**Product**
A pneumatic tool changer for a robot's wrist: a master half that stays on the robot, and a tool half on each end effector.

**Who needs it**
Builders of heavy handling and welding cells, who buy through robot-tooling dealers. Any tool half must work on any master half from stock.

**Goals**
- Payload 300 kg, with a clamping force of 31 kN at 5.5 bar.
- Emergency stops put 2,400 N m of bending or 2,000 N m of torsion on the joint.
- The tool must stay on if the air fails.
- Pick-up with the tool 1.5 mm off sideways and 1.5 mm short of closed, also at the lowest air pressure.
- The halves must fit together one way only.
- A change every few minutes, three shifts a day, in dust and oil mist.

**Limits**
- At most 240 mm across, and 110 mm from wrist face to tool face.
- At most 10.5 kg for both halves.

**Must fit**
- Wrist and tool: ISO 9409-1-125-10-M10.
- Clean, dry air at 4.1 to 7 bar from the robot's valve, through two G1/8 ports.
- Four G1/2 and five G3/8 air lines pass through to the tool.
- Separate "locked" and "unlocked" signals, 24 V DC, on M8 cordsets.
- Our side modules, on two flats of each half: M4 threads 7, 25 and 57 mm each side of the middle, in rows 5 and 23 mm behind the mating face, with 4 mm dowels in a row midway.
- Our optional tool-near sensor, which needs a pocket 10.8 mm wide and 5 mm deep in the master's face.

**Cost and making**
- A premium product: a dropped tool costs more than the changer.
- 400 a year.
- We are a precision machine shop. This volume pays for no casting or forging dies, and one fitter assembles each unit with hand tools and a bench press.

The designer's answer:

**What the joint has to carry**

The payload weighs 2.9 kN, so the 31 kN clamp is there for the moments. Bending of 2,400 N m tries to open one edge of the joint. Torsion of 2,000 N m needs its own path, since friction on the faces gives only about 240 N m (31 kN × 0.12 × 65 mm). Air at 4.1 bar must still lift the tool the last 1.5 mm, and with no air at all the tool must stay on.

**Balls under a ring, driven by a piston**

A rotating bayonet needs about 205 N m just to overcome friction (31 kN × 0.12 × 55 mm), and a rotary drive to supply it. Hooks need pivots and many milled parts. I choose balls pushed outward under a hardened ring, the race. Balls are bought accurate, and one straight piston drives them all.

Twelve balls of 14.288 mm sit in a collar with a bore of 88.2 mm. That leaves 8.6 mm of steel between their holes at the inside. Sixteen would leave under 3 mm.

The collar is 106.5 mm across because the heads of the wrist's M10 screws stand just outside it. Their counterbores start 0.5 mm from its wall. These screws pass through the collar's flange, so they hold the loaded steel directly.

**Cylinder size**

The cylinder is bored straight into the master body. A 100 mm bore gives 4.3 kN at 5.5 bar (7,854 mm² × 0.55 MPa). An 80 mm bore would give 2.8 kN and at most 21 kN of clamp through the same wedges. There is little room for more: 6.7 mm remain between the cylinder's rear relief and the wrist screws' holes, and the cover's seal takes 3.1 mm of that.

**One cam, several slopes**

The balls travel from 45.2 to 50.9 mm from the axis. A single 3.5° taper would need a stroke of 93 mm for this. The cam divides the work and needs 22 mm:

- A 45° taper brings the free balls out.
- A 24° taper lifts the tool. With a friction of 0.12, lifting 300 kg from 1.5 mm takes about 2.6 kN of thrust. At 4.1 bar there is 3.2 kN.
- A 3.5° taper clamps. With all contacts sliding at 0.12, 4.3 kN / tan 10.3° gives 23.7 kN of radial force. The race's 28.5° slope turns that into about 27.9 kN of clamp. If the balls roll in their bores, it is 33 kN.

**Holding without air**

A spring behind the piston would lengthen the cylinder and work against unlocking. The 3.5° taper holds by itself while friction stays above 0.061, and needs about 1.4 kN to free. The unlock side gives 3.1 kN at 4.1 bar.

If vibration still shakes the cam back, the balls fall into a valley between the crest of the 24° taper and the locking taper. Their centres then lie almost 0.5 mm inside the crest, and the tool hangs about 0.35 mm low.

**Steel sets the height**

The two wedges turn 1 mm of height error into 30 mm of stroke. Soft aluminium faces must therefore not decide where the halves meet. The race stands 0.2 mm proud of the tool body and seats on the coupling's flange. With recesses held to ±0.05 mm and steel thicknesses to ±0.02 mm, the bodies stay at least 0.06 mm apart. Race and flange are ground to height over gauge balls, within 0.01 mm, so that the halves interchange.

The clamp force closes inside this steel. The twelve M6 race screws see mainly the tool's load, about 6 kN each at worst (2 × 2,400 N m / (12 × 66.7 mm)).

**Two pins for torsion**

The pins stand on a radius of 92.2 mm at 49° and 223°. They are not quite opposite, so the halves fit one way only. At 2,000 N m each takes 10.9 kN over the 184 mm between them, which bends the 12.66 mm pin, over a lever of about 5.5 mm, to about 300 MPa. Hardened stainless carries that. One bushing is round. The other is a short slot along the line of the pins, so that an error in their spacing cannot jam them.

The pins are 29 mm high and meet the tool before the 25.4 mm collar does. Their 9.4 mm noses enter 12.7 mm bores with 1.65 mm to spare each way.

**Air lines set the outline**

The lines lie outside the 147 mm flange, on a radius of 86.3 mm. From there a G1/2 port adds 6 mm of passage, 14 mm of thread and a 1.6 mm spot face, which makes the bodies 216 mm across. The 35 mm spot face needs a tool body 37.3 mm thick. At full stroke the cam would then leave only 4 mm for a tool's centring boss, and the recess of an ISO 9409-1-125 wrist takes one of 8 mm. The tool body is therefore 42 mm thick, which leaves 8.7 mm.

Moulded rubber bushings, stiffened by brass collars, seal in 90° cones and are pressed 0.8 mm at the nose. They push in by hand.

**Materials and how they are cut**

At 400 a year every metal piece that we make is cut from bar.

- **Bodies:** 7075-T6, turned, milled and black anodised. In steel the tool body alone, 900 cm³ before its holes, would weigh 7.1 kg instead of 2.5 and break the mass limit.
- **Cam and race:** 100Cr6, hardened to 58 HRC, because they take point contacts. They are ground, and chromed except on tracks, fits and threads.
- **Coupling, piston, pins and sleeves:** 420 stainless. The coupling's bores hug the balls, so 55 HRC is enough there.

**Sensing the stroke**

Two bought inductive sensors look through the cylinder wall, each with its own M8 connector, so no cable lies in the changer. The balls bear at 17.2 mm of stroke. The lock sensor is on from 17.9 to 21 mm, so it goes off again if the piston runs on with no tool. The piston's O-ring never crosses a port or sensor hole.

**Assembly and service**

1. Press the sleeves, target and dowel into the tool body, then screw the race in from behind.
2. Press the pin seats and dowel into the master body and screw in the coupling with its seals.
3. Slide in the piston from the rear. Load the greased balls from inside the collar, then fit the cam.
4. Tighten the cam's M12 screw to 80 N m against a key in the piston's back.
5. Close the rear with the cover, then fit pins, air seals and sensors.

Air seals, pins and sensors can be changed from outside.

**Check against the brief**

- Payload 300 kg: lift of a centred load met by calculation, 2.6 kN needed and 3.2 kN available at 4.1 bar. Lift of an off-centre load, which can tilt and bind on the pins, is to be tested.
- Clamp 31 kN at 5.5 bar: to be tested. The estimate is 27.9 to 33 kN, depending on how the balls roll. To reach 31 kN without rolling, the race's slope must come down to about 25°.
- Bending 2,400 N m: to be tested. The far edge starts to lift at about 0.9 kN m, and the worst ball then carries an estimated 4 to 5 kN. The dents that this leaves in cam and race must be worked out first.
- Torsion 2,000 N m: to be tested. The pins carry it with about 300 MPa, but the aluminium round their seats is unproven until its stress is calculated.
- Tool stays on without air: to be tested under vibration. The taper and the valley should hold it, but the valley's own holding load is still to be found.
- Pick-up: met by calculation for a centred load, 1.65 mm sideways and 1.5 mm of lift.
- One way only: met, since after half a turn the pins miss their bores by 9.7 mm.
- Any tool half on any master half: to be tested.
- Wear over three-shift duty, in dust and oil mist: to be tested.
- Size: met, 216 of 240 mm across and 102 of 110 mm high.
- Mass: met, 9.6 of 10.5 kg.
- Wrist, air and signal connections, and the optional sensor's pocket: met, with ten M10 screws on 125 mm, four G1/2 and five G3/8 lines, two M8 connectors, a pocket 10.8 mm wide and 5 mm deep, and G1/8 fittings up to 14 mm across flats, or 13 mm where a socket must reach the unlock port beside its G3/8 neighbour.
- Tool connection: met, for centring bosses up to 8 mm high.
- Side modules: met, with twelve M4 threads and six dowel holes on each flat.
- One fitter with hand tools and a bench press: met, by the five steps above.
- Cost: not costed.

Weak spots that stay open:

- Each ball presses on the cam with about 2 kN, or 4.8 GPa. That is above the static limit of 4.2 GPa that ISO 76 uses for ball bearings, so the tracks will bed in. At 5.5 bar the stroke can grow by 1.6 mm to take this up before the lock signal goes off (21 − 19.4 mm). If a wear estimate shows more, the cam needs grooves for the balls.
- The grease is part of the design. At a friction of 0.2 the clamp falls to about 15 kN, so a greasing interval must be set before release.
- The lock signal's window equals only 0.1 mm of height, hence the grinding over gauge balls.
- The two sensor cordsets can be swapped. The controller must compare the signals with the valve, which the manual has to ask of the buyer.

design.py (build123d, millimetres) builds the pieces and their assembly, and ends with product, the parts list, where each made piece names the folder of its shop programs. Its other words: bodies: what moves as one, the first standing still; joins: how the copies of a body hold; joints: a tree, each at 0 in the pose drawn; after: joints that move first; loose: taken away before the rest moves; flexible: thin and springy; stops: copies that meet at the end of a range; followers: pushed along until they touch; cables: drawn only; order: each copy with the way it comes from, and how far; show: about six seconds of the product at work; stands: false if it is held, hung or bolted down; mounted: what a wall, door or bench holds; part_of: the larger machine; in_place: wound, tied or threaded where it sits; yearly: how many are made in a year; spec: the ratings, loads, sizes and flows of such a product; turn: leaves its place by turning; aside: pushed off its place meanwhile; drives: what moves each axis; tools: tool points with their payload; tolerances: datums, sizes and fits that matter, by piece. Part 1 of 2:

FILE: design.py
"""Pneumatic robot tool changer, 300 kg class: master and tool plate.

Each half is drawn with its mating face at z = 0 and its body below. Angles are
those of the master, seen on its face; the tool plate has their mirror image.
"""

from math import cos, pi, radians, sin, sqrt, tan

from build123d import *


# Threads: major diameter, pitch, tap drill
M3, M4, M5, M6 = (3, 0.5, 2.5), (4, 0.7, 3.3), (5, 0.8, 4.2), (6, 1, 5)
M10, M12, M8_FINE = (10, 1.5, 8.5), (12, 1.75, 10.2), (8, 1, 7)
G1_8, G3_8, G1_2 = (9.728, 0.907, 8.8), (16.662, 1.337, 15), (20.955, 1.814, 19)  # ISO 228 pipe threads
DRILL_POINT = 140
EDGE, LEAD = 0.3, 0.5  # broken edge, lead-in chamfer
REAM_STOCK, CHIP_ROOM = 0.2, 1  # a reamed blind hole ends in its pilot
DOWEL_PRESS = 0.02  # an m6 dowel is pressed into a hole reamed so much under

# Both bodies
BODY_D, FLATS = 216, 174.6
MASTER_T, TOOL_T = 55, 42
FACE_CHAMFER = 1
SEAT_D, SEAT_PLAY = 147, 0.06  # recess for the coupling and for the race
NOTCH_ANGLES, NOTCH_W, NOTCH_R, NOTCH_DEPTH = (0, 145, 215), 3, 107.2, 4  # teaching marks
CLOCK_R, CLOCK_A, CLOCK_D, CLOCK_L, CLOCK_IN = 68, 172.5, 4, 10, 6  # clocking dowels
CLOCK_SEAT_DEPTH, CLOCK_HOLE_D, CLOCK_HOLE_DEPTH = 7, 4.3, 5

# Robot and tool faces, ISO 9409-1-125-10-M10
BOLT_R, BOLT_D = 62.5, 10.6
BOLT_ANGLES = [a for a in range(0, 360, 30) if a % 180]
DOWEL_ANGLES, DOWEL_D, DOWEL_DEPTH, DOWEL_L, DOWEL_IN = (0, 180), 10, 12, 24, 11
PILOT_D, PILOT_H, PILOT_PLAY = 80, 6, 0.03  # centring boss, and bore for a tool's boss up to 8 high, clear of the cam at full stroke

# Module flats: two rows of M4 threads, a row of dowel holes between them
MODULE_X = (-57, -25, -7, 7, 25, 57)
MODULE_TOP, MODULE_PITCH = 5, 9
MODULE_THREAD, MODULE_DRILL, MODULE_DOWEL_D, MODULE_DOWEL_DEPTH = 6.5, 7.7, 4, 6.7  # all end short of the pin seats and bushings

# Pass-through air lines
LINE_R, PORT_FROM_BACK, PORT_END_R, PORT_MOUTH = 86.3, 18.5, 83, 0.5
LARGE = dict(angles=(31, 154, 206, 334), thread=G1_2, thread_depth=14, spot_d=35, spot_depth=1.6, passage_d=12,
             bushing_d=23, bushing_bore=13.8, lift=-0.2, seat_d=22)
SMALL = dict(angles=(14, 136, 172, 188, 356), thread=G3_8, thread_depth=12, spot_d=25, spot_depth=0.9, passage_d=8.5,
             bushing_d=18.5, bushing_bore=10, lift=1.3, seat_d=20.4)
LINES = (LARGE, SMALL)
BUSHING_DEPTH, GRIP_DEPTH, FOOT_RELIEF = 9.5, 3, 1.8  # below its grip a bushing is slimmer, so that the squeezed rubber has room
RIB_H, RIB_STEP, NOSE_H, NOSE_SQUEEZE = 1.6, 0.4, 3.6, 0.8  # its two ribs; the tool plate's cone presses the nose down so far
RUBBER_GRIP, COLLAR_GRIP = 0.4, 0.3  # the rubber is so much over its seat, and under its collar
COLLAR_WALL, COLLAR_TOP = 0.8, 1.4

# Alignment pins
PIN_R, PIN_ANGLES = 92.2, (49, 223)
PIN_BORE, PIN_PLAY = 12.7, 0.04  # pressing a bushing in takes about 0.02 of the play
PIN_H, PIN_LAND, PIN_NOSE_D, PIN_NOSE_R = 29, 8, 9.4, 2
PIN_HEX, PIN_HEX_DEPTH, PIN_PILOT_D, PIN_PILOT_DEPTH = 4, 4, 4.1, 6
SLEEVE_HEAD_D, SLEEVE_HEAD_PLAY, SLEEVE_SUNK = 22.2, 0.2, 0.1  # pin seats and alignment bushings stop on their heads
SLEEVE_HEAD_T, SLEEVE_D, SLEEVE_PRESS, SLEEVE_L, SLEEVE_DEPTH, BUSH_RELIEF_D = 2, 18, 0.04, 15.5, 16, 14
BUSH_MOUTH, BUSH_SLOT, MARK_W, MARK_DEPTH = 2, 0.6, 1, 0.5
STUD_L, STUD_THREAD, STUD_DRILL = 20, 12, 15

# Male coupling
FLANGE_T, FLANGE_LEAD = 14.5, 0.8  # sunk in the body
COLLAR_D, COLLAR_BORE, COLLAR_H, COLLAR_CHAMFER = 106.5, 88.2, 25.4, 3
COLLAR_ROOT, FLOOR_ROOT, MILLED_ROOT = 0.45, 1, 0.5  # inside corners are rounded for the quench
FLOOR_Z, TROUGH_Z, TROUGH_D, TROUGH_W, ROD_HOLE_D = -7.4, -11.5, 71.8, 8, 22.4  # the cam's skirt sinks into the trough; the rod touches only its seal
RUN_OUT_D, RUN_OUT_W = 88.6, 4  # relief at the end of the collar's ground bore
BOLT_HEAD_D, BOLT_HEAD_DEPTH, NECK_RELIEF = 17.5, 11.4, 0.4  # the relief clears the fillet under a screw's head
FLANGE_SCREW_ANGLES, FLANGE_SCREW_L = (15, 105, 195, 285), 20
M6_CLEAR, M6_HEAD_D, FLANGE_HEAD_DEPTH = 6.6, 11, 6.4
FLANGE_THREAD, FLANGE_DRILL = 14, 17
JACK_R, JACK_ANGLES = 68.6, (75, 165, 255, 345)
SCRIBE_A, SCRIBE_DEPTH = 195, 0.3

# Balls and race
BALL_D, BALL_Z, BALL_ANGLES = 14.288, 13.7, range(15, 360, 30)
BALL_BORE, LIP_D, LIP_R, LIP_TAPER = 14.4, 14.1, 52.9, 14  # the bore narrows to a lip that keeps a free ball in, beyond the reach of a loaded one
RACE_SEAT_DEPTH, RACE_BORE, RACE_RELIEF_D = 20, 107, 118.6
RACE_MOUTH, RACE_ROUND = 2, 1.2
RACE_PROUD = 0.2  # the race alone seats on the coupling's flange, and the two bodies stay so far apart
THICKNESS_BAND, RECESS_BAND = 0.02, 0.05  # plus or minus, on the thickness of flange and race and on the depth of their recesses
TRACK_R, TRACK_FROM, TRACK_TO, CONTACT_A = 14, 28, 50, 28.5  # the race's hollow track, and its slope from the face where a ball meets it
RACE_SCREW_R, RACE_SCREW_L, RACE_SCREW_SUNK = 66.7, 25, 3  # the screws enter from the back
CONE_D, CONE_DEPTH, PILOT_CHAMFER = 120.4, 28, 3  # room for the collar in the tool body
TARGET_R, TARGET_D, TARGET_T, TARGET_PRESS = 84.2, 10, 5, 0.05  # sensor target

# Cam; its levels are measured from the nose
CAM_Z, CAM_NOSE_D, CAM_RECESS_D, CAM_RECESS_DEPTH, CAM_FILLET = 11.5, 76.6, 65.6, 12, 3
CAM_PLAY, CAM_T, CAM_SKIRT_BORE, CAM_HUB_T, CAM_SEAT_DEPTH = 0.1, 22.2, 73, 18.5, 2.5  # its skirt runs in the collar and takes the balls' side load
CAM_NOSE_L = 1
CAM_TAPERS = [  # from the nose back: angle to the axis, diameter at which it ends, radius there
    (45, 83.4, 1),  # brings the free balls out to the race
    (24, 87.7, 3),  # lifts the tool plate across the gap, and ends in the crest
    (20, 85.2, 4),  # falls back into the valley that traps the balls if the air fails
    (24, 87.55, 2)]  # closes the faces again
LOCK_TAPER, TOUCH_TRAVEL = 3.5, 17.2  # the self-locking wedge, and the stroke at which it brings the balls to bear
VENT_R, VENT_D = 20.5, 3.2
CAM_SCREW_L, CAM_SCREW_CLEAR = 25, 13

# Cylinder
BORE_D, STROKE, ROD_D, ROD_PLAY = 100, 22, 22, 0.02
MOUTH_D, MOUTH_L, MOUTH_RAMP = 101, 5.2, 20  # the rear holes open into this relief, which the piston's O-ring passes without touching
PISTON_PLAY, HOLLOW_D, HOLLOW_DEPTH, END_GAP, PAD_D = 0.4, 86, 5, 0.3, 30
PISTON_HEX, PISTON_HEX_DEPTH, PISTON_PILOT_DEPTH = 10, 6.5, 8  # a key in its back holds the piston against the cam screw
ROD_NECK, ROD_THREAD, ROD_DRILL = 6, 24, 27
VANE_W, LAND_W = 3.1, 1.1  # the vane at the piston's front works the lock sensor; behind it lie guide ring, land and O-ring
GUIDE_W, GUIDE_PLAY, GUIDE_GAP, GUIDE_GROOVE_D, GUIDE_GROOVE_W = 3.2, 0.1, 2, 95, 3.4
PISTON_RING, PISTON_GROOVE_D, PISTON_GROOVE_W = (95, 2.5), 95.8, 3.2  # it runs over no port or sensor hole
ROD_RING, ROD_GROOVE_D, ROD_GROOVE_W, ROD_GROOVE_ROOT = (21.5, 2.5), 26.2, 3.2, 0.6
FACE_RING, FACE_GROOVE_W, FACE_GROOVE_DEPTH = (105, 2), 3.1, 1.5
COVER_D, COVER_T, COVER_SUNK, COVER_PLAY, COVER_DOWEL_D = 146, 6, 1.5, 0.06, 10.2
COVER_SCREW_L, COVER_SCREW_SUNK, COVER_THREAD, COVER_DRILL, M5_CLEAR, M5_SINK_D = 16, 0.2, 12, 15, 5.5, 11.6
UNLOCK_PORT_A, UNLOCK_PORT_Z = SMALL["angles"][-1], -18  # the unlock port runs parallel to the air line beside it, under the test plug
LOCK_PORT_A, LOCK_PORT_Z, LOCK_PORT_LIFT, LOCK_SLANT = 45, -45.4, 1, 5  # the lock port lies where a socket reaches its fitting, and slants back into the relief
AIR_SPOT_D, AIR_SPOT_DEPTH = 16.5, 2.1  # seat of an ISO 1179-1 G1/8 port; it takes a fitting's hexagon up to 14 across flats
AIR_THREAD, AIR_DRILL, FEED_D, FEED_L = 8, 12.5, 4.5, 60.2

# Small plug in the mating face
PLUG_R, PLUG_A, PLUG_L, PLUG_THREAD = 77.3, 347, 6, 7  # it closes a test tap into the unlock drilling

# Empty pocket for the ready-to-lock sensor
SENSOR_A = 315
READY_R, READY_W, READY_DEPTH, READY_KINK_R, READY_SCREW_R = 79, 10.8, 5, 92, 99
READY_CORNER_D, READY_CORNER_SET, READY_FLARE_Y, READY_BLEND = 3, 0.8, -83, 4

# Lock and unlock sensors
REAR_Z = -50.5  # level of the unlock sensor
LOCK_ON, UNLOCK_OFF = 17.9, 0.6  # strokes at which the vane reaches the lock sensor, and the piston's rear edge leaves the unlock sensor
POCKET_A, POCKET_R, POCKET_W, POCKET_TOP, POCKET_CORNER = 316, 93, 25, -12.5, 5.5  # open to the rim and to the back
SENSOR_D, SENSOR_HOLE, SENSOR_W, SENSOR_L, SENSOR_T = 4, 4.3, 8.6, 22, 4
SENSOR_SCREW_Y, SENSOR_SCREW_L, M3_CLEAR, M3_THREAD, M3_DRILL = 7.5, 10, 3.4, 7, 8.5
SENSOR_RING, SENSOR_GLAND_D, SENSOR_GLAND_DEPTH = (4, 1), 6.6, 0.75
CONNECTOR_H, CONNECTOR_BORE, CONNECTOR_DEEP = 10.5, 5.6, 7  # M8 A-coded male, IEC 61076-2-104
CONTACT_D, CONTACT_L, CONTACT_R, CONTACT_ANGLES = 1, 5.5, 1.7, (0, 90, 180)  # their pattern keys the plug

MASTER_Y, MASTER_Z = 114.5, 131.4

# Sizes that follow from these
BODY_R, BALL_R = BODY_D / 2, BALL_D / 2
CYLINDER_END = COVER_SUNK - MASTER_T
MOUTH_END = CYLINDER_END + MOUTH_L
RAMP_END = MOUTH_END + (MOUTH_D - BORE_D) / 2 / tan(radians(MOUTH_RAMP))
POCKET_END = -MASTER_T - POCKET_CORNER - 1
POCKET_Z, POCKET_L = (POCKET_TOP + POCKET_END) / 2, POCKET_TOP - POCKET_END
FACE_RING_R = (FACE_RING[0] + FACE_RING[1]) / 2
ROD_RING_Z = (FLOOR_Z - FLANGE_T) / 2
ROD_END = CAM_Z - CAM_HUB_T + CAM_SEAT_DEPTH
RIM_BACK, RIM_FRONT = REAR_Z - UNLOCK_OFF, -FLANGE_T - END_GAP - STROKE
FRONT_Z = RIM_FRONT + LOCK_ON
GUIDE_Z = RIM_FRONT - VANE_W - GUIDE_GROOVE_W / 2
PISTON_RING_Z = GUIDE_Z - (GUIDE_GROOVE_W + PISTON_GROOVE_W) / 2 - LAND_W
RACE_T = RACE_SEAT_DEPTH + RACE_PROUD
RACE_HEAD_DEPTH = TOOL_T - RACE_SCREW_L - RACE_SCREW_SUNK
LIP_FOOT_R = LIP_R - (BALL_BORE - LIP_D) / 2 / tan(radians(LIP_TAPER))
CAM_D = COLLAR_BORE - CAM_PLAY


def cam_track():
    """Corners of the cam's working face, from the skirt to the nose."""
    corners = [(CAM_NOSE_D / 2, -CAM_NOSE_L, MILLED_ROOT), (CAM_NOSE_D / 2, 0)]
    for angle, d, *rounding in [*CAM_TAPERS, (LOCK_TAPER, CAM_D)]:
        r, z = corners[0][:2]
        corners.insert(0, (d / 2, z - abs(d / 2 - r) / tan(radians(angle)), *rounding))
    return corners


def ball_on(corner, angle, travel):
    """How far from the axis a ball stands on the cam's taper through that corner, at that stroke."""
    return corner[0] + BALL_R / cos(radians(angle)) + (CAM_Z + travel + corner[1] - BALL_Z) * tan(radians(angle))


CAM_TRACK = cam_track()
BALL_IN, BALL_LOCKED = ball_on(CAM_TRACK[-2], CAM_TAPERS[0][0], 0), ball_on(CAM_TRACK[0], LOCK_TAPER, TOUCH_TRAVEL)
BALL_OUT = LIP_R - sqrt(BALL_R**2 - (LIP_D / 2) ** 2)


def polar(radius, angle):
    return radius * cos(radians(angle)), radius * sin(radians(angle))


def mirrored(angles):
    """The tool plate's angles that meet these of the master."""
    return [(180 - a) % 360 for a in angles]


def on_face(radius, angles, z=0):
    return [Pos(*polar(radius, a), z) for a in angles]


def on_back(radius, angles, z):
    return [place * Rot(180, 0, 0) for place in on_face(radius, angles, z)]


def on_rim(radius, angle, z):
    """A place whose z points outward and whose x lies along the changer's axis."""
    return Location(Plane((*polar(radius, angle), z), x_dir=(0, 0, 1), z_dir=(*polar(1, angle), 0)))


def on_flat(side, spots):
    return [Location(Plane((x, side * FLATS / 2, z), x_dir=(1, 0, 0), z_dir=(0, side, 0))) for x, z in spots]


def module_spots(*rows):
    return [(x, -MODULE_TOP - row * MODULE_PITCH) for row in rows for x in MODULE_X]


def section(profile):
    """Half section of a round piece: its corners as (radius, z), with a third number where a corner is rounded."""
    with BuildSketch(Plane.XZ) as sketch:
        Polygon(*[corner[:2] for corner in profile], align=None)
        for corner in profile:
            if len(corner) > 2:
                fillet(sketch.vertices().sort_by_distance(corner[:2])[0], corner[2])
    return sketch.sketch


def hole(*steps, mouth=0, point=True):
    """The room of a hole down from z = 0: (diameter, depth) of each step, a chamfer at its mouth, the drill's point."""
    points, top = [(0, 0), (steps[0][0] / 2 + mouth, 0)], -mouth
    for d, depth in steps:
        points += [p for p in ((d / 2, top), (d / 2, -depth)) if p != points[-1]]
        top = -depth
    points.append((0, top - point * steps[-1][0] / 2 / tan(radians(DRILL_POINT / 2))))
    with BuildPart() as room:
        revolve(section(points), Axis.Z)
    return room.part


def tapped(thread, depth, drilled, mouth=0):
    return hole((thread[0], depth), (thread[2], drilled), mouth=mouth)


def reamed(d, depth, mouth=EDGE):
    return hole((d, depth), (round(d - REAM_STOCK, 1), depth + CHIP_ROOM), mouth=mouth)


def port(line):
    """Spot face, pipe thread and drilling of a pass-through line."""
    spot, (major, _, core) = line["spot_depth"], line["thread"]
    with BuildPart() as room:
        add(hole((line["spot_d"], spot), point=False))
        with Locations((0, 0, -spot)):
            add(hole((major, line["thread_depth"]), (core, BODY_R - PORT_END_R - spot), mouth=PORT_MOUTH))
    return room.part


def sleeve_seat(*steps):
    """Counterbore and press bore of a pin seat or bushing, and the hole that goes on from it."""
    head = SLEEVE_SUNK + SLEEVE_HEAD_T
    with BuildPart() as room:
        add(hole((SLEEVE_HEAD_D + SLEEVE_HEAD_PLAY, head), point=False))
        with Locations((0, 0, -head)):
            add(hole(*((d, depth - head) for d, depth in ((SLEEVE_D, SLEEVE_DEPTH), *steps)), mouth=EDGE))
    return room.part


def notch_outline(angles):
    with BuildSketch() as sketch:
        with Locations(*[Rot(0, 0, a) * Pos(NOTCH_R + NOTCH_W, 0) for a in angles]):
            SlotCenterToCenter(2 * NOTCH_W, NOTCH_W)
    return sketch.sketch


def rim_profile(thickness):
    return [(BODY_R - EDGE, -thickness), (BODY_R, EDGE - thickness), (BODY_R, -FACE_CHAMFER), (BODY_R - FACE_CHAMFER, 0)]


def flats_outline(thickness):
    """What the two module flats leave of a body, seen along x."""
    half = [(r - BODY_R + FLATS / 2, z) for r, z in rim_profile(thickness)]
    with BuildSketch(Plane.YZ) as sketch:
        Polygon(*half, *[(-y, z) for y, z in reversed(half)], align=None)
    return sketch.sketch


def turned(point, angle):
    (x, y), (c, s) = point, polar(1, angle)
    return x * c - y * s, x * s + y * c


READY_FAR = BODY_R + READY_W
READY_KINK = turned((READY_KINK_R, -READY_W / 2), SENSOR_A)
READY_OUTLINE = [turned((READY_FAR, READY_W / 2), SENSOR_A), turned((READY_R, READY_W / 2), SENSOR_A),
                 turned((READY_R, -READY_W / 2), SENSOR_A), READY_KINK,
                 (READY_KINK[0], READY_FLARE_Y), (READY_KINK[0] + READY_W, READY_FLARE_Y - READY_W)]
READY_CORNERS = [turned((READY_R + READY_CORNER_SET, side * (READY_W / 2 - READY_CORNER_SET)), SENSOR_A) for side in (1, -1)]
SENSOR_PLACES = [on_rim(POCKET_R, POCKET_A, z) for z in (FRONT_Z, REAR_Z)]
POCKET_PLACE = on_rim(POCKET_R, POCKET_A, POCKET_Z)
SENSOR_SCREW_PLACES = [place * Pos(0, side * SENSOR_SCREW_Y) for place in SENSOR_PLACES for side in (1, -1)]
UNLOCK_PORT = on_rim(BODY_R, UNLOCK_PORT_A, UNLOCK_PORT_Z) * Pos(0, PLUG_R * sin(radians(UNLOCK_PORT_A - PLUG_A)))
LOCK_PORT = on_rim(BODY_R + LOCK_PORT_LIFT, LOCK_PORT_A, LOCK_PORT_Z) * Rot(0, LOCK_SLANT, 0)
SLOTTED_A, ROUND_A = mirrored(PIN_ANGLES)
PIN_LINE = (SLOTTED_A + ROUND_A) / 2 + 90
SLOTTED_PLACE = Pos(*polar(PIN_R, SLOTTED_A)) * Rot(0, 0, PIN_LINE)
MARK_PLACE = SLOTTED_PLACE * Pos(-SLEEVE_HEAD_D / 2, 0)

MASTER_PROFILE = [
    *rim_profile(MASTER_T), (SEAT_D / 2 + EDGE, 0), (SEAT_D / 2, -EDGE), (SEAT_D / 2, -FLANGE_T), (BORE_D / 2 + EDGE, -FLANGE_T), (BORE_D / 2, -FLANGE_T - EDGE),
    (BORE_D / 2, RAMP_END), (MOUTH_D / 2, MOUTH_END), (MOUTH_D / 2, CYLINDER_END + 2 * LEAD), (MOUTH_D / 2 + LEAD, CYLINDER_END), (COVER_D / 2, CYLINDER_END),
    (COVER_D / 2, EDGE - MASTER_T), (COVER_D / 2 + EDGE, -MASTER_T)]


def make_master_body():
    with BuildPart() as body:
        revolve(section(MASTER_PROFILE), Axis.Z)
        extrude(flats_outline(MASTER_T), amount=BODY_D, both=True, mode=Mode.INTERSECT)
        extrude(notch_outline(NOTCH_ANGLES), amount=-NOTCH_DEPTH, mode=Mode.SUBTRACT)
        # wrist screws, coupling screws, cover screws and dowels
        with Locations(*on_face(BOLT_R, BOLT_ANGLES)):
            Hole(BOLT_D / 2)
        with Locations(*on_face(BOLT_R, FLANGE_SCREW_ANGLES, -FLANGE_T)):
            add(tapped(M6, FLANGE_THREAD, FLANGE_DRILL), mode=Mode.SUBTRACT)
        with Locations(*on_back(BOLT_R, FLANGE_SCREW_ANGLES, CYLINDER_END)):
            add(tapped(M5, COVER_THREAD, COVER_DRILL), mode=Mode.SUBTRACT)
        with Locations(*on_back(BOLT_R, DOWEL_ANGLES, CYLINDER_END)):
            add(reamed(DOWEL_D - DOWEL_PRESS, DOWEL_DEPTH), mode=Mode.SUBTRACT)
        with Locations(*on_face(CLOCK_R, [CLOCK_A], -FLANGE_T)):
            add(reamed(CLOCK_D - DOWEL_PRESS, CLOCK_SEAT_DEPTH), mode=Mode.SUBTRACT)
        # pin seats, with the stud's thread and a way for its key
        with Locations(*on_face(PIN_R, PIN_ANGLES)):
            add(sleeve_seat((M6[0], SLEEVE_DEPTH + STUD_THREAD), (M6[2], MASTER_T)), mode=Mode.SUBTRACT)
        # pass-through lines
        for line in LINES:
            with Locations(*on_face(LINE_R, line["angles"])):
                add(hole((line["bushing_d"], BUSHING_DEPTH), (line["passage_d"], MASTER_T - PORT_FROM_BACK), mouth=EDGE), mode=Mode.SUBTRACT)
            with Locations(*[on_rim(BODY_R, a, PORT_FROM_BACK - MASTER_T) for a in line["angles"]]):
                add(port(line), mode=Mode.SUBTRACT)
        # lock and unlock ports, and the test tap of the unlock drilling
        with Locations(UNLOCK_PORT, LOCK_PORT):
            add(hole((AIR_SPOT_D, AIR_SPOT_DEPTH), (G1_8[0], AIR_SPOT_DEPTH + AIR_THREAD), (G1_8[2], AIR_DRILL)), mode=Mode.SUBTRACT)
            add(hole((FEED_D, FEED_L)), mode=Mode.SUBTRACT)
        with Locations(*on_face(PLUG_R, [PLUG_A])):
            add(tapped(M4, PLUG_THREAD, -UNLOCK_PORT_Z), mode=Mode.SUBTRACT)
        # pocket of the ready-to-lock sensor
        with BuildSketch() as pocket:
            Polygon(*READY_OUTLINE, align=None)
            fillet(pocket.vertices().sort_by_distance(READY_KINK)[0], READY_BLEND)
            with Locations(*READY_CORNERS):
                Circle(READY_CORNER_D / 2)
        extrude(amount=-READY_DEPTH, mode=Mode.SUBTRACT)
        with Locations(*on_face(READY_SCREW_R, [SENSOR_A], -READY_DEPTH)):
            Hole(M3[0] / 2, 2 * READY_DEPTH)
        # pocket of the lock and unlock sensors
        with BuildSketch(Plane(POCKET_PLACE)):
            RectangleRounded(POCKET_L, POCKET_W, POCKET_CORNER)
        extrude(amount=BODY_R - POCKET_R, mode=Mode.SUBTRACT)
        with Locations(*SENSOR_PLACES):
            add(hole((SENSOR_GLAND_D, SENSOR_GLAND_DEPTH), (SENSOR_HOLE, POCKET_R - BORE_D / 2 + 1)), mode=Mode.SUBTRACT)
        with Locations(*SENSOR_SCREW_PLACES):
            add(tapped(M3, M3_THREAD, M3_DRILL), mode=Mode.SUBTRACT)
        # module flats
        for side in (1, -1):
            with Locations(*on_flat(side, module_spots(0, 2))):
                add(tapped(M4, MODULE_THREAD, MODULE_DRILL), mode=Mode.SUBTRACT)
            with Locations(*on_flat(side, module_spots(1))):
                add(reamed(MODULE_DOWEL_D, MODULE_DOWEL_DEPTH), mode=Mode.SUBTRACT)
    return body.part


TOOL_PROFILE = [
    *rim_profile(TOOL_T), (SEAT_D / 2 + EDGE, 0), (SEAT_D / 2, -EDGE), (SEAT_D / 2, -RACE_SEAT_DEPTH),
    (CONE_D / 2, -RACE_SEAT_DEPTH), (CONE_D / 2 - CONE_DEPTH + RACE_SEAT_DEPTH, -CONE_DEPTH),
    (PILOT_D / 2 + PILOT_CHAMFER, -CONE_DEPTH), (PILOT_D / 2, -CONE_DEPTH - PILOT_CHAMFER), (PILOT_D / 2, LEAD - TOOL_T), (PILOT_D / 2 + LEAD, -TOOL_T)]


def make_tool_body():
    with BuildPart() as body:
        revolve(section(TOOL_PROFILE), Axis.Z)
        extrude(flats_outline(TOOL_T), amount=BODY_D, both=True, mode=Mode.INTERSECT)
        extrude(notch_outline(mirrored(NOTCH_ANGLES)), amount=-NOTCH_DEPTH, mode=Mode.SUBTRACT)
        # threads and dowel holes for the tool, race screws and the race's dowel
        with Locations(*on_back(BOLT_R, BOLT_ANGLES, -TOOL_T)):
            add(hole((M10[0], TOOL_T - RACE_SEAT_DEPTH), mouth=EDGE, point=False), mode=Mode.SUBTRACT)
        with Locations(*on_back(BOLT_R, DOWEL_ANGLES, -TOOL_T)):
            add(reamed(DOWEL_D, DOWEL_DEPTH), mode=Mode.SUBTRACT)
        with Locations(*on_back(RACE_SCREW_R, BALL_ANGLES, -TOOL_T)):
            CounterBoreHole(M6_CLEAR / 2, M6_HEAD_D / 2, RACE_HEAD_DEPTH)
        with Locations(*on_face(CLOCK_R, mirrored([CLOCK_A]), -RACE_SEAT_DEPTH)):
            add(reamed(CLOCK_D - DOWEL_PRESS, CLOCK_SEAT_DEPTH), mode=Mode.SUBTRACT)
        # alignment bushings and sensor target
        with Locations(*on_face(PIN_R, mirrored(PIN_ANGLES))):
            add(sleeve_seat((BUSH_RELIEF_D, TOOL_T)), mode=Mode.SUBTRACT)
        with Locations(MARK_PLACE):  # the slotted bushing is pressed in with its mark on this one
            Box(SLEEVE_HEAD_D, MARK_W, 2 * MARK_DEPTH, mode=Mode.SUBTRACT)
        with Locations(*on_face(TARGET_R, mirrored([SENSOR_A]))):
            add(hole((TARGET_D, TARGET_T), mouth=EDGE, point=False), mode=Mode.SUBTRACT)
        # pass-through lines with their conical seats
        for line in LINES:
            with Locations(*on_face(LINE_R, mirrored(line["angles"]))):
                add(hole((line["passage_d"], TOOL_T - PORT_FROM_BACK), mouth=(line["seat_d"] - line["passage_d"]) / 2), mode=Mode.SUBTRACT)
            with Locations(*[on_rim(BODY_R, a, PORT_FROM_BACK - TOOL_T) for a in mirrored(line["angles"])]):
                add(port(line), mode=Mode.SUBTRACT)
        # module flats
        for side in (1, -1):
            with Locations(*on_flat(side, module_spots(0, 2))):
                add(tapped(M4, MODULE_THREAD, MODULE_DRILL), mode=Mode.SUBTRACT)
            with Locations(*on_flat(side, module_spots(1))):
                add(reamed(MODULE_DOWEL_D, MODULE_DOWEL_DEPTH), mode=Mode.SUBTRACT)
    return body.part


def face_groove(z):
    """Section of the groove for an O-ring in the face at z."""
    with BuildSketch(Plane.XZ) as sketch:
        with Locations((FACE_RING_R, z)):
            RectangleRounded(FACE_GROOVE_W, 2 * FACE_GROOVE_DEPTH, MILLED_ROOT)
    return sketch.sketch


def counterbored(d, head_d, depth):
    """The room of a screw through the flange."""
    with BuildPart() as room:
        revolve(section([(0, 0), (head_d / 2, 0), (head_d / 2, -depth, MILLED_ROOT), (d / 2 + NECK_RELIEF, -depth),
                         (d / 2, -depth - NECK_RELIEF), (d / 2, -FLANGE_T), (0, -FLANGE_T)]), Axis.Z)
    return room.part


def ball_bore():
    """The room of a ball in the collar's wall, from the outside in."""
    lip, foot, end = (r - COLLAR_D / 2 for r in (LIP_R, LIP_FOOT_R, COLLAR_BORE / 2 - 1))
    with BuildPart() as room:
        revolve(section([(0, 0), (LIP_D / 2, 0), (LIP_D / 2, lip), (BALL_BORE / 2, foot), (BALL_BORE / 2, end), (0, end)]), Axis.Z)
    return room.part


RING_R = (SEAT_D - SEAT_PLAY) / 2  # rim of the flange and of the race
RUN_OUT_Z, TROUGH_RIM = TROUGH_Z + MILLED_ROOT, TROUGH_D / 2 + TROUGH_W
TROUGH = [(COLLAR_BORE / 2, RUN_OUT_Z + RUN_OUT_W), (RUN_OUT_D / 2, RUN_OUT_Z + RUN_OUT_W), (RUN_OUT_D / 2, RUN_OUT_Z), (TROUGH_RIM, RUN_OUT_Z),
          (TROUGH_RIM, TROUGH_Z, COLLAR_ROOT), (TROUGH_D / 2, TROUGH_Z, MILLED_ROOT), (TROUGH_D / 2, FLOOR_Z)]
COUPLING_PROFILE = [
    (RING_R - FLANGE_LEAD, -FLANGE_T), (RING_R, FLANGE_LEAD - FLANGE_T), (RING_R, -EDGE), (RING_R - EDGE, 0), (COLLAR_D / 2, 0, COLLAR_ROOT),
    (COLLAR_D / 2, COLLAR_H - COLLAR_CHAMFER), (COLLAR_D / 2 - COLLAR_CHAMFER, COLLAR_H), (COLLAR_BORE / 2 + LEAD, COLLAR_H),
    (COLLAR_BORE / 2, COLLAR_H - LEAD), *TROUGH, (ROD_HOLE_D / 2 + EDGE, FLOOR_Z), (ROD_HOLE_D / 2, FLOOR_Z - EDGE),
    (ROD_HOLE_D / 2, LEAD - FLANGE_T), (ROD_HOLE_D / 2 + LEAD, -FLANGE_T)]


def make_male_coupling():
    with BuildPart() as coupling:
        revolve(section(COUPLING_PROFILE), Axis.Z)
        with BuildSketch(Plane.XZ):  # groove for the rod seal
            with Locations((ROD_D / 2, ROD_RING_Z)):
                RectangleRounded(ROD_GROOVE_D - ROD_D, ROD_GROOVE_W, ROD_GROOVE_ROOT)
        revolve(axis=Axis.Z, mode=Mode.SUBTRACT)
        revolve(face_groove(-FLANGE_T), Axis.Z, mode=Mode.SUBTRACT)
        with Locations(*on_face(BOLT_R, BOLT_ANGLES)):
            add(counterbored(BOLT_D, BOLT_HEAD_D, BOLT_HEAD_DEPTH), mode=Mode.SUBTRACT)
        with Locations(*on_face(BOLT_R, FLANGE_SCREW_ANGLES)):
            add(counterbored(M6_CLEAR, M6_HEAD_D, FLANGE_HEAD_DEPTH), mode=Mode.SUBTRACT)
        with Locations(*on_face(JACK_R, JACK_ANGLES)):  # jacking threads
            Hole(M6[0] / 2)
        with Locations(*on_back(CLOCK_R, [CLOCK_A], -FLANGE_T)):
            add(hole((CLOCK_HOLE_D, CLOCK_HOLE_DEPTH), mouth=EDGE), mode=Mode.SUBTRACT)
        with Locations(*[on_rim(COLLAR_D / 2, a, BALL_Z) for a in BALL_ANGLES]):
            add(ball_bore(), mode=Mode.SUBTRACT)
        with BuildSketch(Plane(on_rim(BOLT_R, SCRIBE_A, 0))):  # orientation mark
            Polygon((-SCRIBE_DEPTH, 0), (SCRIBE_DEPTH, -2 * SCRIBE_DEPTH), (SCRIBE_DEPTH, 2 * SCRIBE_DEPTH), align=None)
        extrude(amount=SEAT_D / 2 - BOLT_R, mode=Mode.SUBTRACT)
    return coupling.part


CAM_SEAT = [(CAM_SCREW_CLEAR / 2, CAM_SEAT_DEPTH - CAM_HUB_T), (ROD_D / 2, CAM_SEAT_DEPTH - CAM_HUB_T, MILLED_ROOT), (ROD_D / 2, EDGE - CAM_HUB_T)]
CAM_PROFILE = [
    (CAM_D / 2 - EDGE, -CAM_T), (CAM_D / 2, EDGE - CAM_T), *CAM_TRACK, (CAM_RECESS_D / 2 + EDGE, 0), (CAM_RECESS_D / 2, -EDGE),
    (CAM_RECESS_D / 2, -CAM_RECESS_DEPTH, CAM_FILLET), (CAM_SCREW_CLEAR / 2 + LEAD, -CAM_RECESS_DEPTH), (CAM_SCREW_CLEAR / 2, -CAM_RECESS_DEPTH - LEAD),
    *CAM_SEAT, (ROD_D / 2 + EDGE, -CAM_HUB_T), (CAM_SKIRT_BORE / 2, -CAM_HUB_T, MILLED_ROOT), (CAM_SKIRT_BORE / 2, EDGE - CAM_T), (CAM_SKIRT_BORE / 2 + EDGE, -CAM_T)]


def make_cam():
    with BuildPart() as cam:
        revolve(section(CAM_PROFILE), Axis.Z)
        with Locations((-VENT_R, 0, -CAM_RECESS_DEPTH)):  # vent of the room behind the cam
            CounterSinkHole(VENT_D / 2, VENT_D / 2 + EDGE, counter_sink_angle=90)
    return cam.part


ROD_R, LAND_R = (ROD_D - ROD_PLAY) / 2, (BORE_D - PISTON_PLAY) / 2
ROD_ROOT = (ROD_R, RIM_FRONT + END_GAP, COLLAR_ROOT)
PISTON_PROFILE = [
    (LAND_R - EDGE, RIM_BACK), (LAND_R, RIM_BACK + EDGE), (LAND_R, RIM_FRONT - EDGE), (LAND_R - EDGE, RIM_FRONT),
    (PAD_D / 2 + END_GAP, RIM_FRONT), (PAD_D / 2, RIM_FRONT + END_GAP), ROD_ROOT, (ROD_R, ROD_END - 2 * LEAD), (ROD_R - LEAD, ROD_END),
    (0, ROD_END), (0, RIM_BACK + HOLLOW_DEPTH), (HOLLOW_D / 2 - HOLLOW_DEPTH, RIM_BACK + HOLLOW_DEPTH), (HOLLOW_D / 2, RIM_BACK)]
PISTON_GROOVES = [(PISTON_RING_Z, PISTON_GROOVE_W, PISTON_GROOVE_D), (GUIDE_Z, GUIDE_GROOVE_W, GUIDE_GROOVE_D)]


def make_piston():
    with BuildPart() as piston:
        revolve(section(PISTON_PROFILE), Axis.Z)
        for z, width, d in PISTON_GROOVES:
            with BuildSketch(Plane.XY.offset(z)):
                Circle(BORE_D)
                Circle(d / 2, mode=Mode.SUBTRACT)
            extrude(amount=width / 2, both=True, mode=Mode.SUBTRACT)
        with Locations((0, 0, ROD_END)):  # the plain neck lets the cam screw stretch
            add(hole((CAM_SCREW_CLEAR, ROD_NECK), (M12[0], ROD_THREAD), (M12[2], ROD_DRILL), mouth=EDGE), mode=Mode.SUBTRACT)
        with Locations(*on_back(0, [0], RIM_BACK + HOLLOW_DEPTH)):
            add(hole((M12[2], PISTON_PILOT_DEPTH), mouth=2 * LEAD), mode=Mode.SUBTRACT)
        with BuildSketch(Plane.XY.offset(RIM_BACK + HOLLOW_DEPTH)):
            RegularPolygon(PISTON_HEX / 2, 6, major_radius=False)
        extrude(amount=PISTON_HEX_DEPTH, mode=Mode.SUBTRACT)
    return piston.part


COVER_R, BOSS_R, STOP_H = (COVER_D - COVER_PLAY) / 2, (PILOT_D - PILOT_PLAY) / 2, RIM_BACK + HOLLOW_DEPTH - CYLINDER_END
COVER_PROFILE = [
    (BOSS_R - FLANGE_LEAD, -COVER_T - PILOT_H), (BOSS_R, FLANGE_LEAD - COVER_T - PILOT_H), (BOSS_R, -COVER_T), (COVER_R - EDGE, -COVER_T), (COVER_R, EDGE - COVER_T),
    (COVER_R, -EDGE), (COVER_R - EDGE, 0), (PAD_D / 2 + STOP_H, 0), (PAD_D / 2, STOP_H), (0, STOP_H), (0, -COVER_T - PILOT_H)]


def make_rear_cover():
    with BuildPart() as cover:
        revolve(section(COVER_PROFILE), Axis.Z)
        revolve(face_groove(0), Axis.Z, mode=Mode.SUBTRACT)
        with Locations(*on_face(BOLT_R, BOLT_ANGLES)):
            Hole(BOLT_D / 2)
        with Locations(*on_face(BOLT_R, DOWEL_ANGLES)):
            Hole(COVER_DOWEL_D / 2)
        with Locations(*on_back(BOLT_R, FLANGE_SCREW_ANGLES, -COVER_T)):
            CounterSinkHole(M5_CLEAR / 2, M5_SINK_D / 2, counter_sink_angle=90)
    return cover.part


def on_track(radius, slope):
    """The point at that radius of the line that touches the race's hollow track with that slope. A loaded ball lies against the far side of its bore."""
    r = BALL_LOCKED - (TRACK_R - BALL_R) * sin(radians(CONTACT_A))
    depth = BALL_Z + (BALL_BORE - BALL_D) / 2 + (TRACK_R - BALL_R) * cos(radians(CONTACT_A))
    return radius, -depth - ((radius - r) * sin(radians(slope)) - TRACK_R) / cos(radians(slope))


TRACK_KNEE = (on_track(0, TRACK_TO)[1] - on_track(0, TRACK_FROM)[1]) / (tan(radians(TRACK_TO)) - tan(radians(TRACK_FROM)))
RACE_TRACK = [(RACE_BORE / 2, -RACE_MOUTH), (*on_track(RACE_BORE / 2, TRACK_FROM), RACE_ROUND), (*on_track(TRACK_KNEE, TRACK_FROM), TRACK_R),
              (*on_track(RACE_RELIEF_D / 2, TRACK_TO), FLOOR_ROOT)]
RACE_PROFILE = [
    (RING_R - FLANGE_LEAD, -RACE_T), (RING_R, FLANGE_LEAD - RACE_T), (RING_R, -EDGE), (RING_R - EDGE, 0), (RACE_BORE / 2 + RACE_MOUTH, 0),
    *RACE_TRACK, (RACE_RELIEF_D / 2, EDGE - RACE_T), (RACE_RELIEF_D / 2 + EDGE, -RACE_T)]


def make_race():
    with BuildPart() as race:
        revolve(section(RACE_PROFILE), Axis.Z)
        with Locations(*on_face(RACE_SCREW_R, BALL_ANGLES)):
            CounterSinkHole(M6[0] / 2, M6[0] / 2 + LEAD, counter_sink_angle=90)
        with Locations(*on_back(CLOCK_R, mirrored([CLOCK_A]), -RACE_T)):
            add(hole((CLOCK_HOLE_D, CLOCK_HOLE_DEPTH), mouth=EDGE), mode=Mode.SUBTRACT)
    return race.part


PIN_SHANK_R = (PIN_BORE - PIN_PLAY) / 2
PIN_PROFILE = [(PIN_SHANK_R - LEAD, -SLEEVE_DEPTH), (PIN_SHANK_R, LEAD - SLEEVE_DEPTH), (PIN_SHANK_R, PIN_LAND), (PIN_NOSE_D / 2, PIN_H, PIN_NOSE_R), (0, PIN_H), (0, -SLEEVE_DEPTH)]


def make_alignment_pin():
    with BuildPart() as pin:
        revolve(section(PIN_PROFILE), Axis.Z)
        with Locations((0, 0, PIN_H)):
            add(hole((PIN_PILOT_D, PIN_PILOT_DEPTH), mouth=LEAD), mode=Mode.SUBTRACT)
        with BuildSketch(Plane.XY.offset(PIN_H)):
            RegularPolygon(PIN_HEX / 2, 6, major_radius=False)
        extrude(amount=-PIN_HEX_DEPTH, mode=Mode.SUBTRACT)
        with Locations(*on_back(0, [0], -SLEEVE_DEPTH)):  # thread for the stud
            add(tapped(M6, STUD_THREAD, STUD_DRILL, mouth=EDGE), mode=Mode.SUBTRACT)
    return pin.part


SLEEVE_R, SLEEVE_HEAD_R = (SLEEVE_D + SLEEVE_PRESS) / 2, SLEEVE_HEAD_D / 2
SLEEVE_SHANK = [(SLEEVE_R, 2 * LEAD - SLEEVE_L), (SLEEVE_R, -SLEEVE_HEAD_T, COLLAR_ROOT), (SLEEVE_HEAD_R, -SLEEVE_HEAD_T)]


def sleeve_profile(*mouth):
    return [(SLEEVE_R - EDGE, -SLEEVE_L), *SLEEVE_SHANK, (SLEEVE_HEAD_R, -EDGE), (SLEEVE_HEAD_R - EDGE, 0), *mouth, (PIN_BORE / 2, -SLEEVE_L)]


PIN_SEAT_PROFILE = sleeve_profile((PIN_BORE / 2 + EDGE, 0), (PIN_BORE / 2, -EDGE))
BUSH_PROFILE = sleeve_profile((PIN_BORE / 2, 0, BUSH_MOUTH))


def make_pin_seat():
    with BuildPart() as seat:
        revolve(section(PIN_SEAT_PROFILE), Axis.Z)
    return seat.part


def make_round_bushing():
    with BuildPart() as bushing:
        revolve(section(BUSH_PROFILE), Axis.Z)
    return bushing.part


def make_slotted_bushing():
    with BuildPart() as bushing:
        revolve(section(BUSH_PROFILE), Axis.Z)
        with BuildSketch():  # free along the line of the pins, which the mark shows
            SlotCenterToCenter(BUSH_SLOT, PIN_BORE)
        extrude(amount=-SLEEVE_L, mode=Mode.SUBTRACT)
        Box(2 * SLEEVE_HEAD_D, MARK_W, 2 * MARK_DEPTH, mode=Mode.SUBTRACT)
    return bushing.part


TARGET_RIM = (TARGET_D + TARGET_PRESS) / 2
TARGET_PROFILE = [(TARGET_RIM - LEAD, -TARGET_T), (TARGET_RIM, LEAD - TARGET_T), (TARGET_RIM, -EDGE), (TARGET_RIM - EDGE, 0), (0, 0), (0, -TARGET_T)]


def make_sensor_target():
    with BuildPart() as target:
        revolve(section(TARGET_PROFILE), Axis.Z)
    return target.part


def air_bushing_section(line):
    rim, bore, lift = (line["bushing_d"] + RUBBER_GRIP) / 2, (line["bushing_bore"] - COLLAR_GRIP) / 2, line["lift"]
    foot, top = line["bushing_d"] / 2 - FOOT_RELIEF, lift + NOSE_H
    nose = line["seat_d"] / 2 + RACE_PROUD - top + NOSE_SQUEEZE
    return section([(bore, -BUSHING_DEPTH), (foot, -BUSHING_DEPTH), (foot, foot - rim - GRIP_DEPTH), (rim, -GRIP_DEPTH), (rim, lift),
                    (rim - RIB_H, lift + RIB_H), (rim - RIB_H - RIB_STEP, lift + RIB_H), (nose, top), (bore, top)])


def make_large_air_bushing():
    with BuildPart() as bushing:
        revolve(air_bushing_section(LARGE), Axis.Z)
    return bushing.part


def make_small_air_bushing():
    with BuildPart() as bushing:
        revolve(air_bushing_section(SMALL), Axis.Z)
    return bushing.part


def collar_profile(line):
    rim, top = line["bushing_bore"] / 2, line["lift"] + COLLAR_TOP
    return [(rim - EDGE, -BUSHING_DEPTH), (rim, EDGE - BUSHING_DEPTH), (rim, top), (rim - COLLAR_WALL, top), (rim - COLLAR_WALL, -BUSHING_DEPTH)]


def make_large_collar():
    with BuildPart() as collar:
        revolve(section(collar_profile(LARGE)), Axis.Z)
    return collar.part


def make_small_collar():
    with BuildPart() as collar:
        revolve(section(collar_profile(SMALL)), Axis.Z)
    return collar.part


# Bought parts

def make_sensor():
    with BuildPart() as sensor:
        with BuildSketch():
            SlotOverall(SENSOR_L, SENSOR_W, rotation=90)
        extrude(amount=SENSOR_T)
        Cylinder(SENSOR_D / 2, POCKET_R - MOUTH_D / 2, align=(Align.CENTER, Align.CENTER, Align.MAX))
        with Locations((0, SENSOR_SCREW_Y), (0, -SENSOR_SCREW_Y)):
            Hole(M3_CLEAR / 2)
        # the connector: a threaded shell round three pins
        with BuildSketch(Plane.XY.offset(SENSOR_T)):
            Circle(M8_FINE[0] / 2)
        extrude(amount=CONNECTOR_H)
        chamfer(sensor.edges().sort_by(Axis.Z)[-1], LEAD)
        with Locations((0, 0, SENSOR_T + CONNECTOR_H)):
            Hole(CONNECTOR_BORE / 2, CONNECTOR_DEEP)
        with BuildSketch(Plane.XY.offset(SENSOR_T + CONNECTOR_H - CONNECTOR_DEEP)):
            with Locations(*on_face(CONTACT_R, CONTACT_ANGLES)):
                Circle(CONTACT_D / 2)
        extrude(amount=CONTACT_L)
    return sensor.part


def make_guide_ring():
    with BuildPart() as ring:
        with BuildSketch():
            Circle((BORE_D - GUIDE_PLAY) / 2)
            Circle(GUIDE_GROOVE_D / 2, mode=Mode.SUBTRACT)
            Rectangle(BORE_D, GUIDE_GAP, align=(Align.MAX, Align.CENTER), mode=Mode.SUBTRACT)
        extrude(amount=GUIDE_W / 2, both=True)
    return ring.part


def make_cap_screw(d, length, head_d, key):
    """ISO 4762."""
    tip = min(0.12 * d, 0.6)
    with BuildPart() as screw:
        revolve(section([(0, d), (head_d / 2 - d / 12, d), (head_d / 2, d - d / 12), (head_d / 2, 0), (d / 2, 0), (d / 2, tip - length), (d / 2 - tip, -length), (0, -length)]), Axis.Z)
        with BuildSketch(Plane.XY.offset(d)):
            RegularPolygon(key / 2, 6, major_radius=False, rotation=30)
        extrude(amount=-0.55 * d, mode=Mode.SUBTRACT)
    return screw.part


def make_countersunk_screw(d, length, key):
    """ISO 10642."""
    with BuildPart() as screw:
        revolve(section([(0, 0), (1.12 * d, 0), (d / 2, -0.62 * d), (d / 2, LEAD - length), (d / 2 - LEAD, -length), (0, -length)]), Axis.Z)
        with BuildSketch():
            RegularPolygon(key / 2, 6, major_radius=False)
        extrude(amount=-0.44 * d, mode=Mode.SUBTRACT)
    return screw.part


def make_set_screw(d, length, key):
    """ISO 4026."""
    with BuildPart() as screw:
        revolve(section([(0, 0), (d / 2, 0), (d / 2, LEAD - length), (d / 2 - LEAD, -length), (0, -length)]), Axis.Z)
        with BuildSketch():
            RegularPolygon(key / 2, 6, major_radius=False)
        extrude(amount=-0.6 * d, mode=Mode.SUBTRACT)
    return screw.part


def make_dowel(d, length):
    with BuildPart() as dowel:
        Cylinder(d / 2, length, align=(Align.CENTER, Align.CENTER, Align.MIN))
        chamfer(dowel.edges().filter_by(GeomType.CIRCLE), d / 10)
    return dowel.part


def make_o_ring(bore, cord):
    with BuildPart() as ring:
        Torus((bore + cord) / 2, cord / 2)
    return ring.part


def make_ball():
    with BuildPart() as ball:
        Sphere(BALL_R)
    return ball.part

MASTER = Location(Plane((0, MASTER_Y, MASTER_Z), x_dir=(1, 0, 0), z_dir=(0, -1, 0)))
TOOL = Pos(0, 0, TOOL_T)
FACE_RING_SUNK = FACE_GROOVE_DEPTH / 2

if __name__ == "__main__":
    ball, pin, pin_seat, sensor = make_ball(), make_alignment_pin(), make_pin_seat(), make_sensor()
    large_bushing, small_bushing = make_large_air_bushing(), make_small_air_bushing()
    large_collar, small_collar = make_large_collar(), make_small_collar()
    flange_screw, race_screw = make_cap_screw(6, FLANGE_SCREW_L, 10, 5), make_cap_screw(6, RACE_SCREW_L, 10, 5)
    sensor_screw = make_cap_screw(3, SENSOR_SCREW_L, 5.5, 2.5)
    cover_screw, stud = make_countersunk_screw(5, COVER_SCREW_L, 3), make_set_screw(6, STUD_L, 3)
    face_ring, sensor_ring, clock_dowel = make_o_ring(*FACE_RING), make_o_ring(*SENSOR_RING), make_dowel(CLOCK_D, CLOCK_L)
    assembly = Compound(children=[
        TOOL * make_tool_body(),  # Tool body-1
        TOOL * Pos(0, 0, RACE_PROUD) * make_race(),  # Race-1
        *[TOOL * p * race_screw for p in on_back(RACE_SCREW_R, BALL_ANGLES, RACE_HEAD_DEPTH - TOOL_T)],  # Race screw
        TOOL * Pos(*polar(CLOCK_R, 180 - CLOCK_A), -RACE_SEAT_DEPTH - CLOCK_IN) * clock_dowel,  # Clocking dowel-1
        TOOL * Pos(*polar(PIN_R, ROUND_A), -SLEEVE_SUNK) * make_round_bushing(),  # Round bushing-1
        TOOL * SLOTTED_PLACE * Pos(0, 0, -SLEEVE_SUNK) * make_slotted_bushing(),  # Slotted bushing-1
        TOOL * Pos(*polar(TARGET_R, 180 - SENSOR_A)) * make_sensor_target(),  # Sensor target-1
        MASTER * make_master_body(),  # Master body-1
        MASTER * make_male_coupling(),  # Male coupling-1
        *[MASTER * p * flange_screw for p in on_face(BOLT_R, FLANGE_SCREW_ANGLES, -FLANGE_HEAD_DEPTH)],  # Coupling screw
        MASTER * Pos(*polar(CLOCK_R, CLOCK_A), -FLANGE_T - CLOCK_IN) * clock_dowel,  # Clocking dowel-2
        *[MASTER * p * ball for p in on_face(BALL_IN, BALL_ANGLES, BALL_Z)],  # Ball
        MASTER * make_piston(),  # Piston-1
        MASTER * Pos(0, 0, CAM_Z) * make_cam(),  # Cam-1
        MASTER * Pos(0, 0, CAM_Z - CAM_RECESS_DEPTH) * make_cap_screw(12, CAM_SCREW_L, 18, 10),  # Cam screw-1
        MASTER * Pos(0, 0, PISTON_RING_Z) * make_o_ring(*PISTON_RING),  # Piston seal-1
        MASTER * Pos(0, 0, GUIDE_Z) * make_guide_ring(),  # Guide ring-1
        MASTER * Pos(0, 0, ROD_RING_Z) * make_o_ring(*ROD_RING),  # Rod seal-1
        *[MASTER * Pos(0, 0, z) * face_ring for z in (FACE_RING_SUNK - FLANGE_T, CYLINDER_END - FACE_RING_SUNK)],  # Face seal
        MASTER * Pos(0, 0, CYLINDER_END) * make_rear_cover(),  # Rear cover-1
        *[MASTER * p * cover_screw for p in on_back(BOLT_R, FLANGE_SCREW_ANGLES, CYLINDER_END - COVER_T + COVER_SCREW_SUNK)],  # Cover screw
        MASTER * Pos(BOLT_R, 0, CYLINDER_END + DOWEL_IN - DOWEL_L) * make_dowel(DOWEL_D, DOWEL_L),  # Wrist dowel-1
        *[MASTER * p * pin_seat for p in on_face(PIN_R, PIN_ANGLES, -SLEEVE_SUNK)],  # Pin seat
        *[MASTER * p * stud for p in on_back(PIN_R, PIN_ANGLES, -SLEEVE_DEPTH - STUD_L / 2)],  # Pin stud
        *[MASTER * p * pin for p in on_face(PIN_R, PIN_ANGLES)],  # Alignment pin
        *[MASTER * p * large_bushing for p in on_face(LINE_R, LARGE["angles"])],  # Large air bushing
        *[MASTER * p * small_bushing for p in on_face(LINE_R, SMALL["angles"])],  # Small air bushing
        *[MASTER * p * large_collar for p in on_face(LINE_R, LARGE["angles"])],  # Large collar
        *[MASTER * p * small_collar for p in on_face(LINE_R, SMALL["angles"])],  # Small collar
        MASTER * Pos(*polar(PLUG_R, PLUG_A)) * make_set_screw(4, PLUG_L, 2),  # Test plug-1
        *[MASTER * p * Pos(0, 0, -SENSOR_GLAND_DEPTH / 2) * sensor_ring for p in SENSOR_PLACES],  # Sensor seal
        *[MASTER * p * sensor for p in SENSOR_PLACES],  # Proximity sensor
        *[MASTER * p * Pos(0, 0, SENSOR_T) * sensor_screw for p in SENSOR_SCREW_PLACES],  # Sensor screw
    ])


def at(place):
    """A place on the master, as a point of the product."""
    return list((MASTER * place).position)


def out_of(place, sign=1):
    """The way along a place's z, as a direction of the product."""
    return list(Plane(MASTER * place).z_dir * sign)


def copies(name, count):
    return [f"{name}-{k + 1}" for k in range(count)]


def made(folder, material, finish, *threads):
    return {"folder": folder, "material": material, "finish": finish, **({"threads": list(threads)} if threads else {})}


def o_ring(size):
    return {"bought": f"ORING {size[0]}x{size[1]}", "material": "rubber NBR", "finish": "black rubber"}


def levelled(depth, pilot_r, face_r, band):
    """A mating face that is held within a band to the seat so far below it."""
    return {"datums": [[BOLT_R, 0, -depth], [pilot_r, 0, -depth / 2]], "features": [{"at": [face_r, 0, 0], "place": band}]}


ALUMINIUM = "aluminium 7075-T6"
STAINLESS = "stainless steel 420"
TRACK_STEEL = "bearing steel 100Cr6"
BLACK, BLUE = "black anodised", "#5f8fc0 paint"
FRONT, BACK, UP, DOWN = [0, -1, 0], [0, 1, 0], [0, 0, 1], [0, 0, -1]
POCKET_WAY = out_of(POCKET_PLACE)
BALLS = [(f"Ball-{k + 1}", f"ball {k + 1}", on_rim(BALL_IN, a, BALL_Z)) for k, a in enumerate(BALL_ANGLES)]
LARGE_BUSHINGS, SMALL_BUSHINGS = copies("Large air bushing", 4), copies("Small air bushing", 5)
COLLARS = copies("Large collar", 4) + copies("Small collar", 5)
PISTON_AREA, AIR_BAR, CLAMP_FORCE = pi * BORE_D**2 / 4, 7, 31000
SWING_AT = [0, (TOOL_T - MASTER_Z) / 2, (TOOL_T + MASTER_Z) / 2]  # half a turn about this point sets the halves face to face
DOCK = MASTER_Z + MASTER_Y - TOOL_T - RACE_PROUD

product = {
    "name": "Pneumatic robot tool changer, 300 kg",
    "yearly": 400,
    "part_of": "industrial robot",
    "stands": False,
    "mounted": ["Master body-1"],  # by the wrist's own ten M10 screws, which clamp coupling, body and rear cover together
    "pieces": {
        "Master body": made("master_body", ALUMINIUM, BLACK),
        "Tool body": made("tool_body", ALUMINIUM, BLACK),
        "Male coupling": made("male_coupling", STAINLESS, "stainless steel"),
        "Race": made("race", TRACK_STEEL, "chromed steel"),
        "Cam": made("cam", TRACK_STEEL, "chromed steel"),
        "Piston": made("piston", STAINLESS, "stainless steel"),
        "Rear cover": made("rear_cover", ALUMINIUM, BLACK),
        "Alignment pin": made("alignment_pin", STAINLESS, "stainless steel"),
        "Pin seat": made("pin_seat", STAINLESS, "stainless steel"),
        "Round bushing": made("round_bushing", STAINLESS, "stainless steel"),
        "Slotted bushing": made("slotted_bushing", STAINLESS, "stainless steel"),
        "Sensor target": made("sensor_target", STAINLESS, "stainless steel"),
        "Large air bushing": made("large_air_bushing", "rubber NBR", "black rubber"),
        "Small air bushing": made("small_air_bushing", "rubber NBR", "black rubber"),
        "Large collar": made("large_collar", "brass C360", "brass"),
        "Small collar": made("small_collar", "brass C360", "brass"),
        "Ball": {"bought": f"BALL {BALL_D}", "finish": "chrome"},
        "Cam screw": {"bought": f"ISO4762 M12x{CAM_SCREW_L}", "finish": BLUE},
        "Coupling screw": {"bought": f"ISO4762 M6x{FLANGE_SCREW_L}", "finish": BLUE},
        "Race screw": {"bought": f"ISO4762 M6x{RACE_SCREW_L}", "finish": BLUE},
        "Cover screw": {"bought": f"ISO10642 M5x{COVER_SCREW_L}", "finish": BLUE},
        "Sensor screw": {"bought": f"ISO4762 M3x{SENSOR_SCREW_L}", "finish": BLUE},
        "Pin stud": {"bought": f"ISO4026 M6x{STUD_L}"},
        "Test plug": {"bought": f"ISO4026 M4x{PLUG_L}", "finish": "stainless steel"},
        "Wrist dowel": {"bought": f"ISO2338 {DOWEL_D}x{DOWEL_L}"},
        "Clocking dowel": {"bought": f"ISO2338 {CLOCK_D}x{CLOCK_L}"},
        "Piston seal": o_ring(PISTON_RING),
        "Rod seal": o_ring(ROD_RING),
        "Face seal": o_ring(FACE_RING),
        "Sensor seal": o_ring(SENSOR_RING),
        "Guide ring": {"bought": f"split piston guide ring {BORE_D} x {GUIDE_GROOVE_D} x {GUIDE_W}, filled PTFE, sprung into its groove",
                       "material": "PTFE", "finish": "brown plastic", "grams": 5, "flexible": True},
        "Proximity sensor": {"bought": "inductive proximity sensor with M8 male connector, 3 pins, potted IP67, 4 mm barrel on a flange, factory set, 1.5 mm range, "
                                       "PNP NO, 10-30 V DC, 100 mA, short-circuit proof, 10 bar",
                             "material": "stainless steel", "finish": "stainless steel", "grams": 10},
    },
    "bodies": {
        "master": ["Master body-1", "Male coupling-1", "Rear cover-1", "Clocking dowel-2", "Wrist dowel-1", "Test plug-1", "Rod seal-1",
                   *LARGE_BUSHINGS, *SMALL_BUSHINGS, *COLLARS,
                   *(c for name in ("Coupling screw", "Cover screw", "Sensor screw") for c in copies(name, 4)),
                   *(c for name in ("Face seal", "Pin seat", "Pin stud", "Alignment pin", "Sensor seal", "Proximity sensor") for c in copies(name, 2))],
        "tool plate": ["Tool body-1", "Race-1", "Clocking dowel-1", "Round bushing-1", "Slotted bushing-1", "Sensor target-1", *copies("Race screw", 12)],
        "piston": ["Piston-1", "Piston seal-1", "Guide ring-1", "Cam-1", "Cam screw-1"],
        **{joint: [copy] for copy, joint, _ in BALLS},
    },
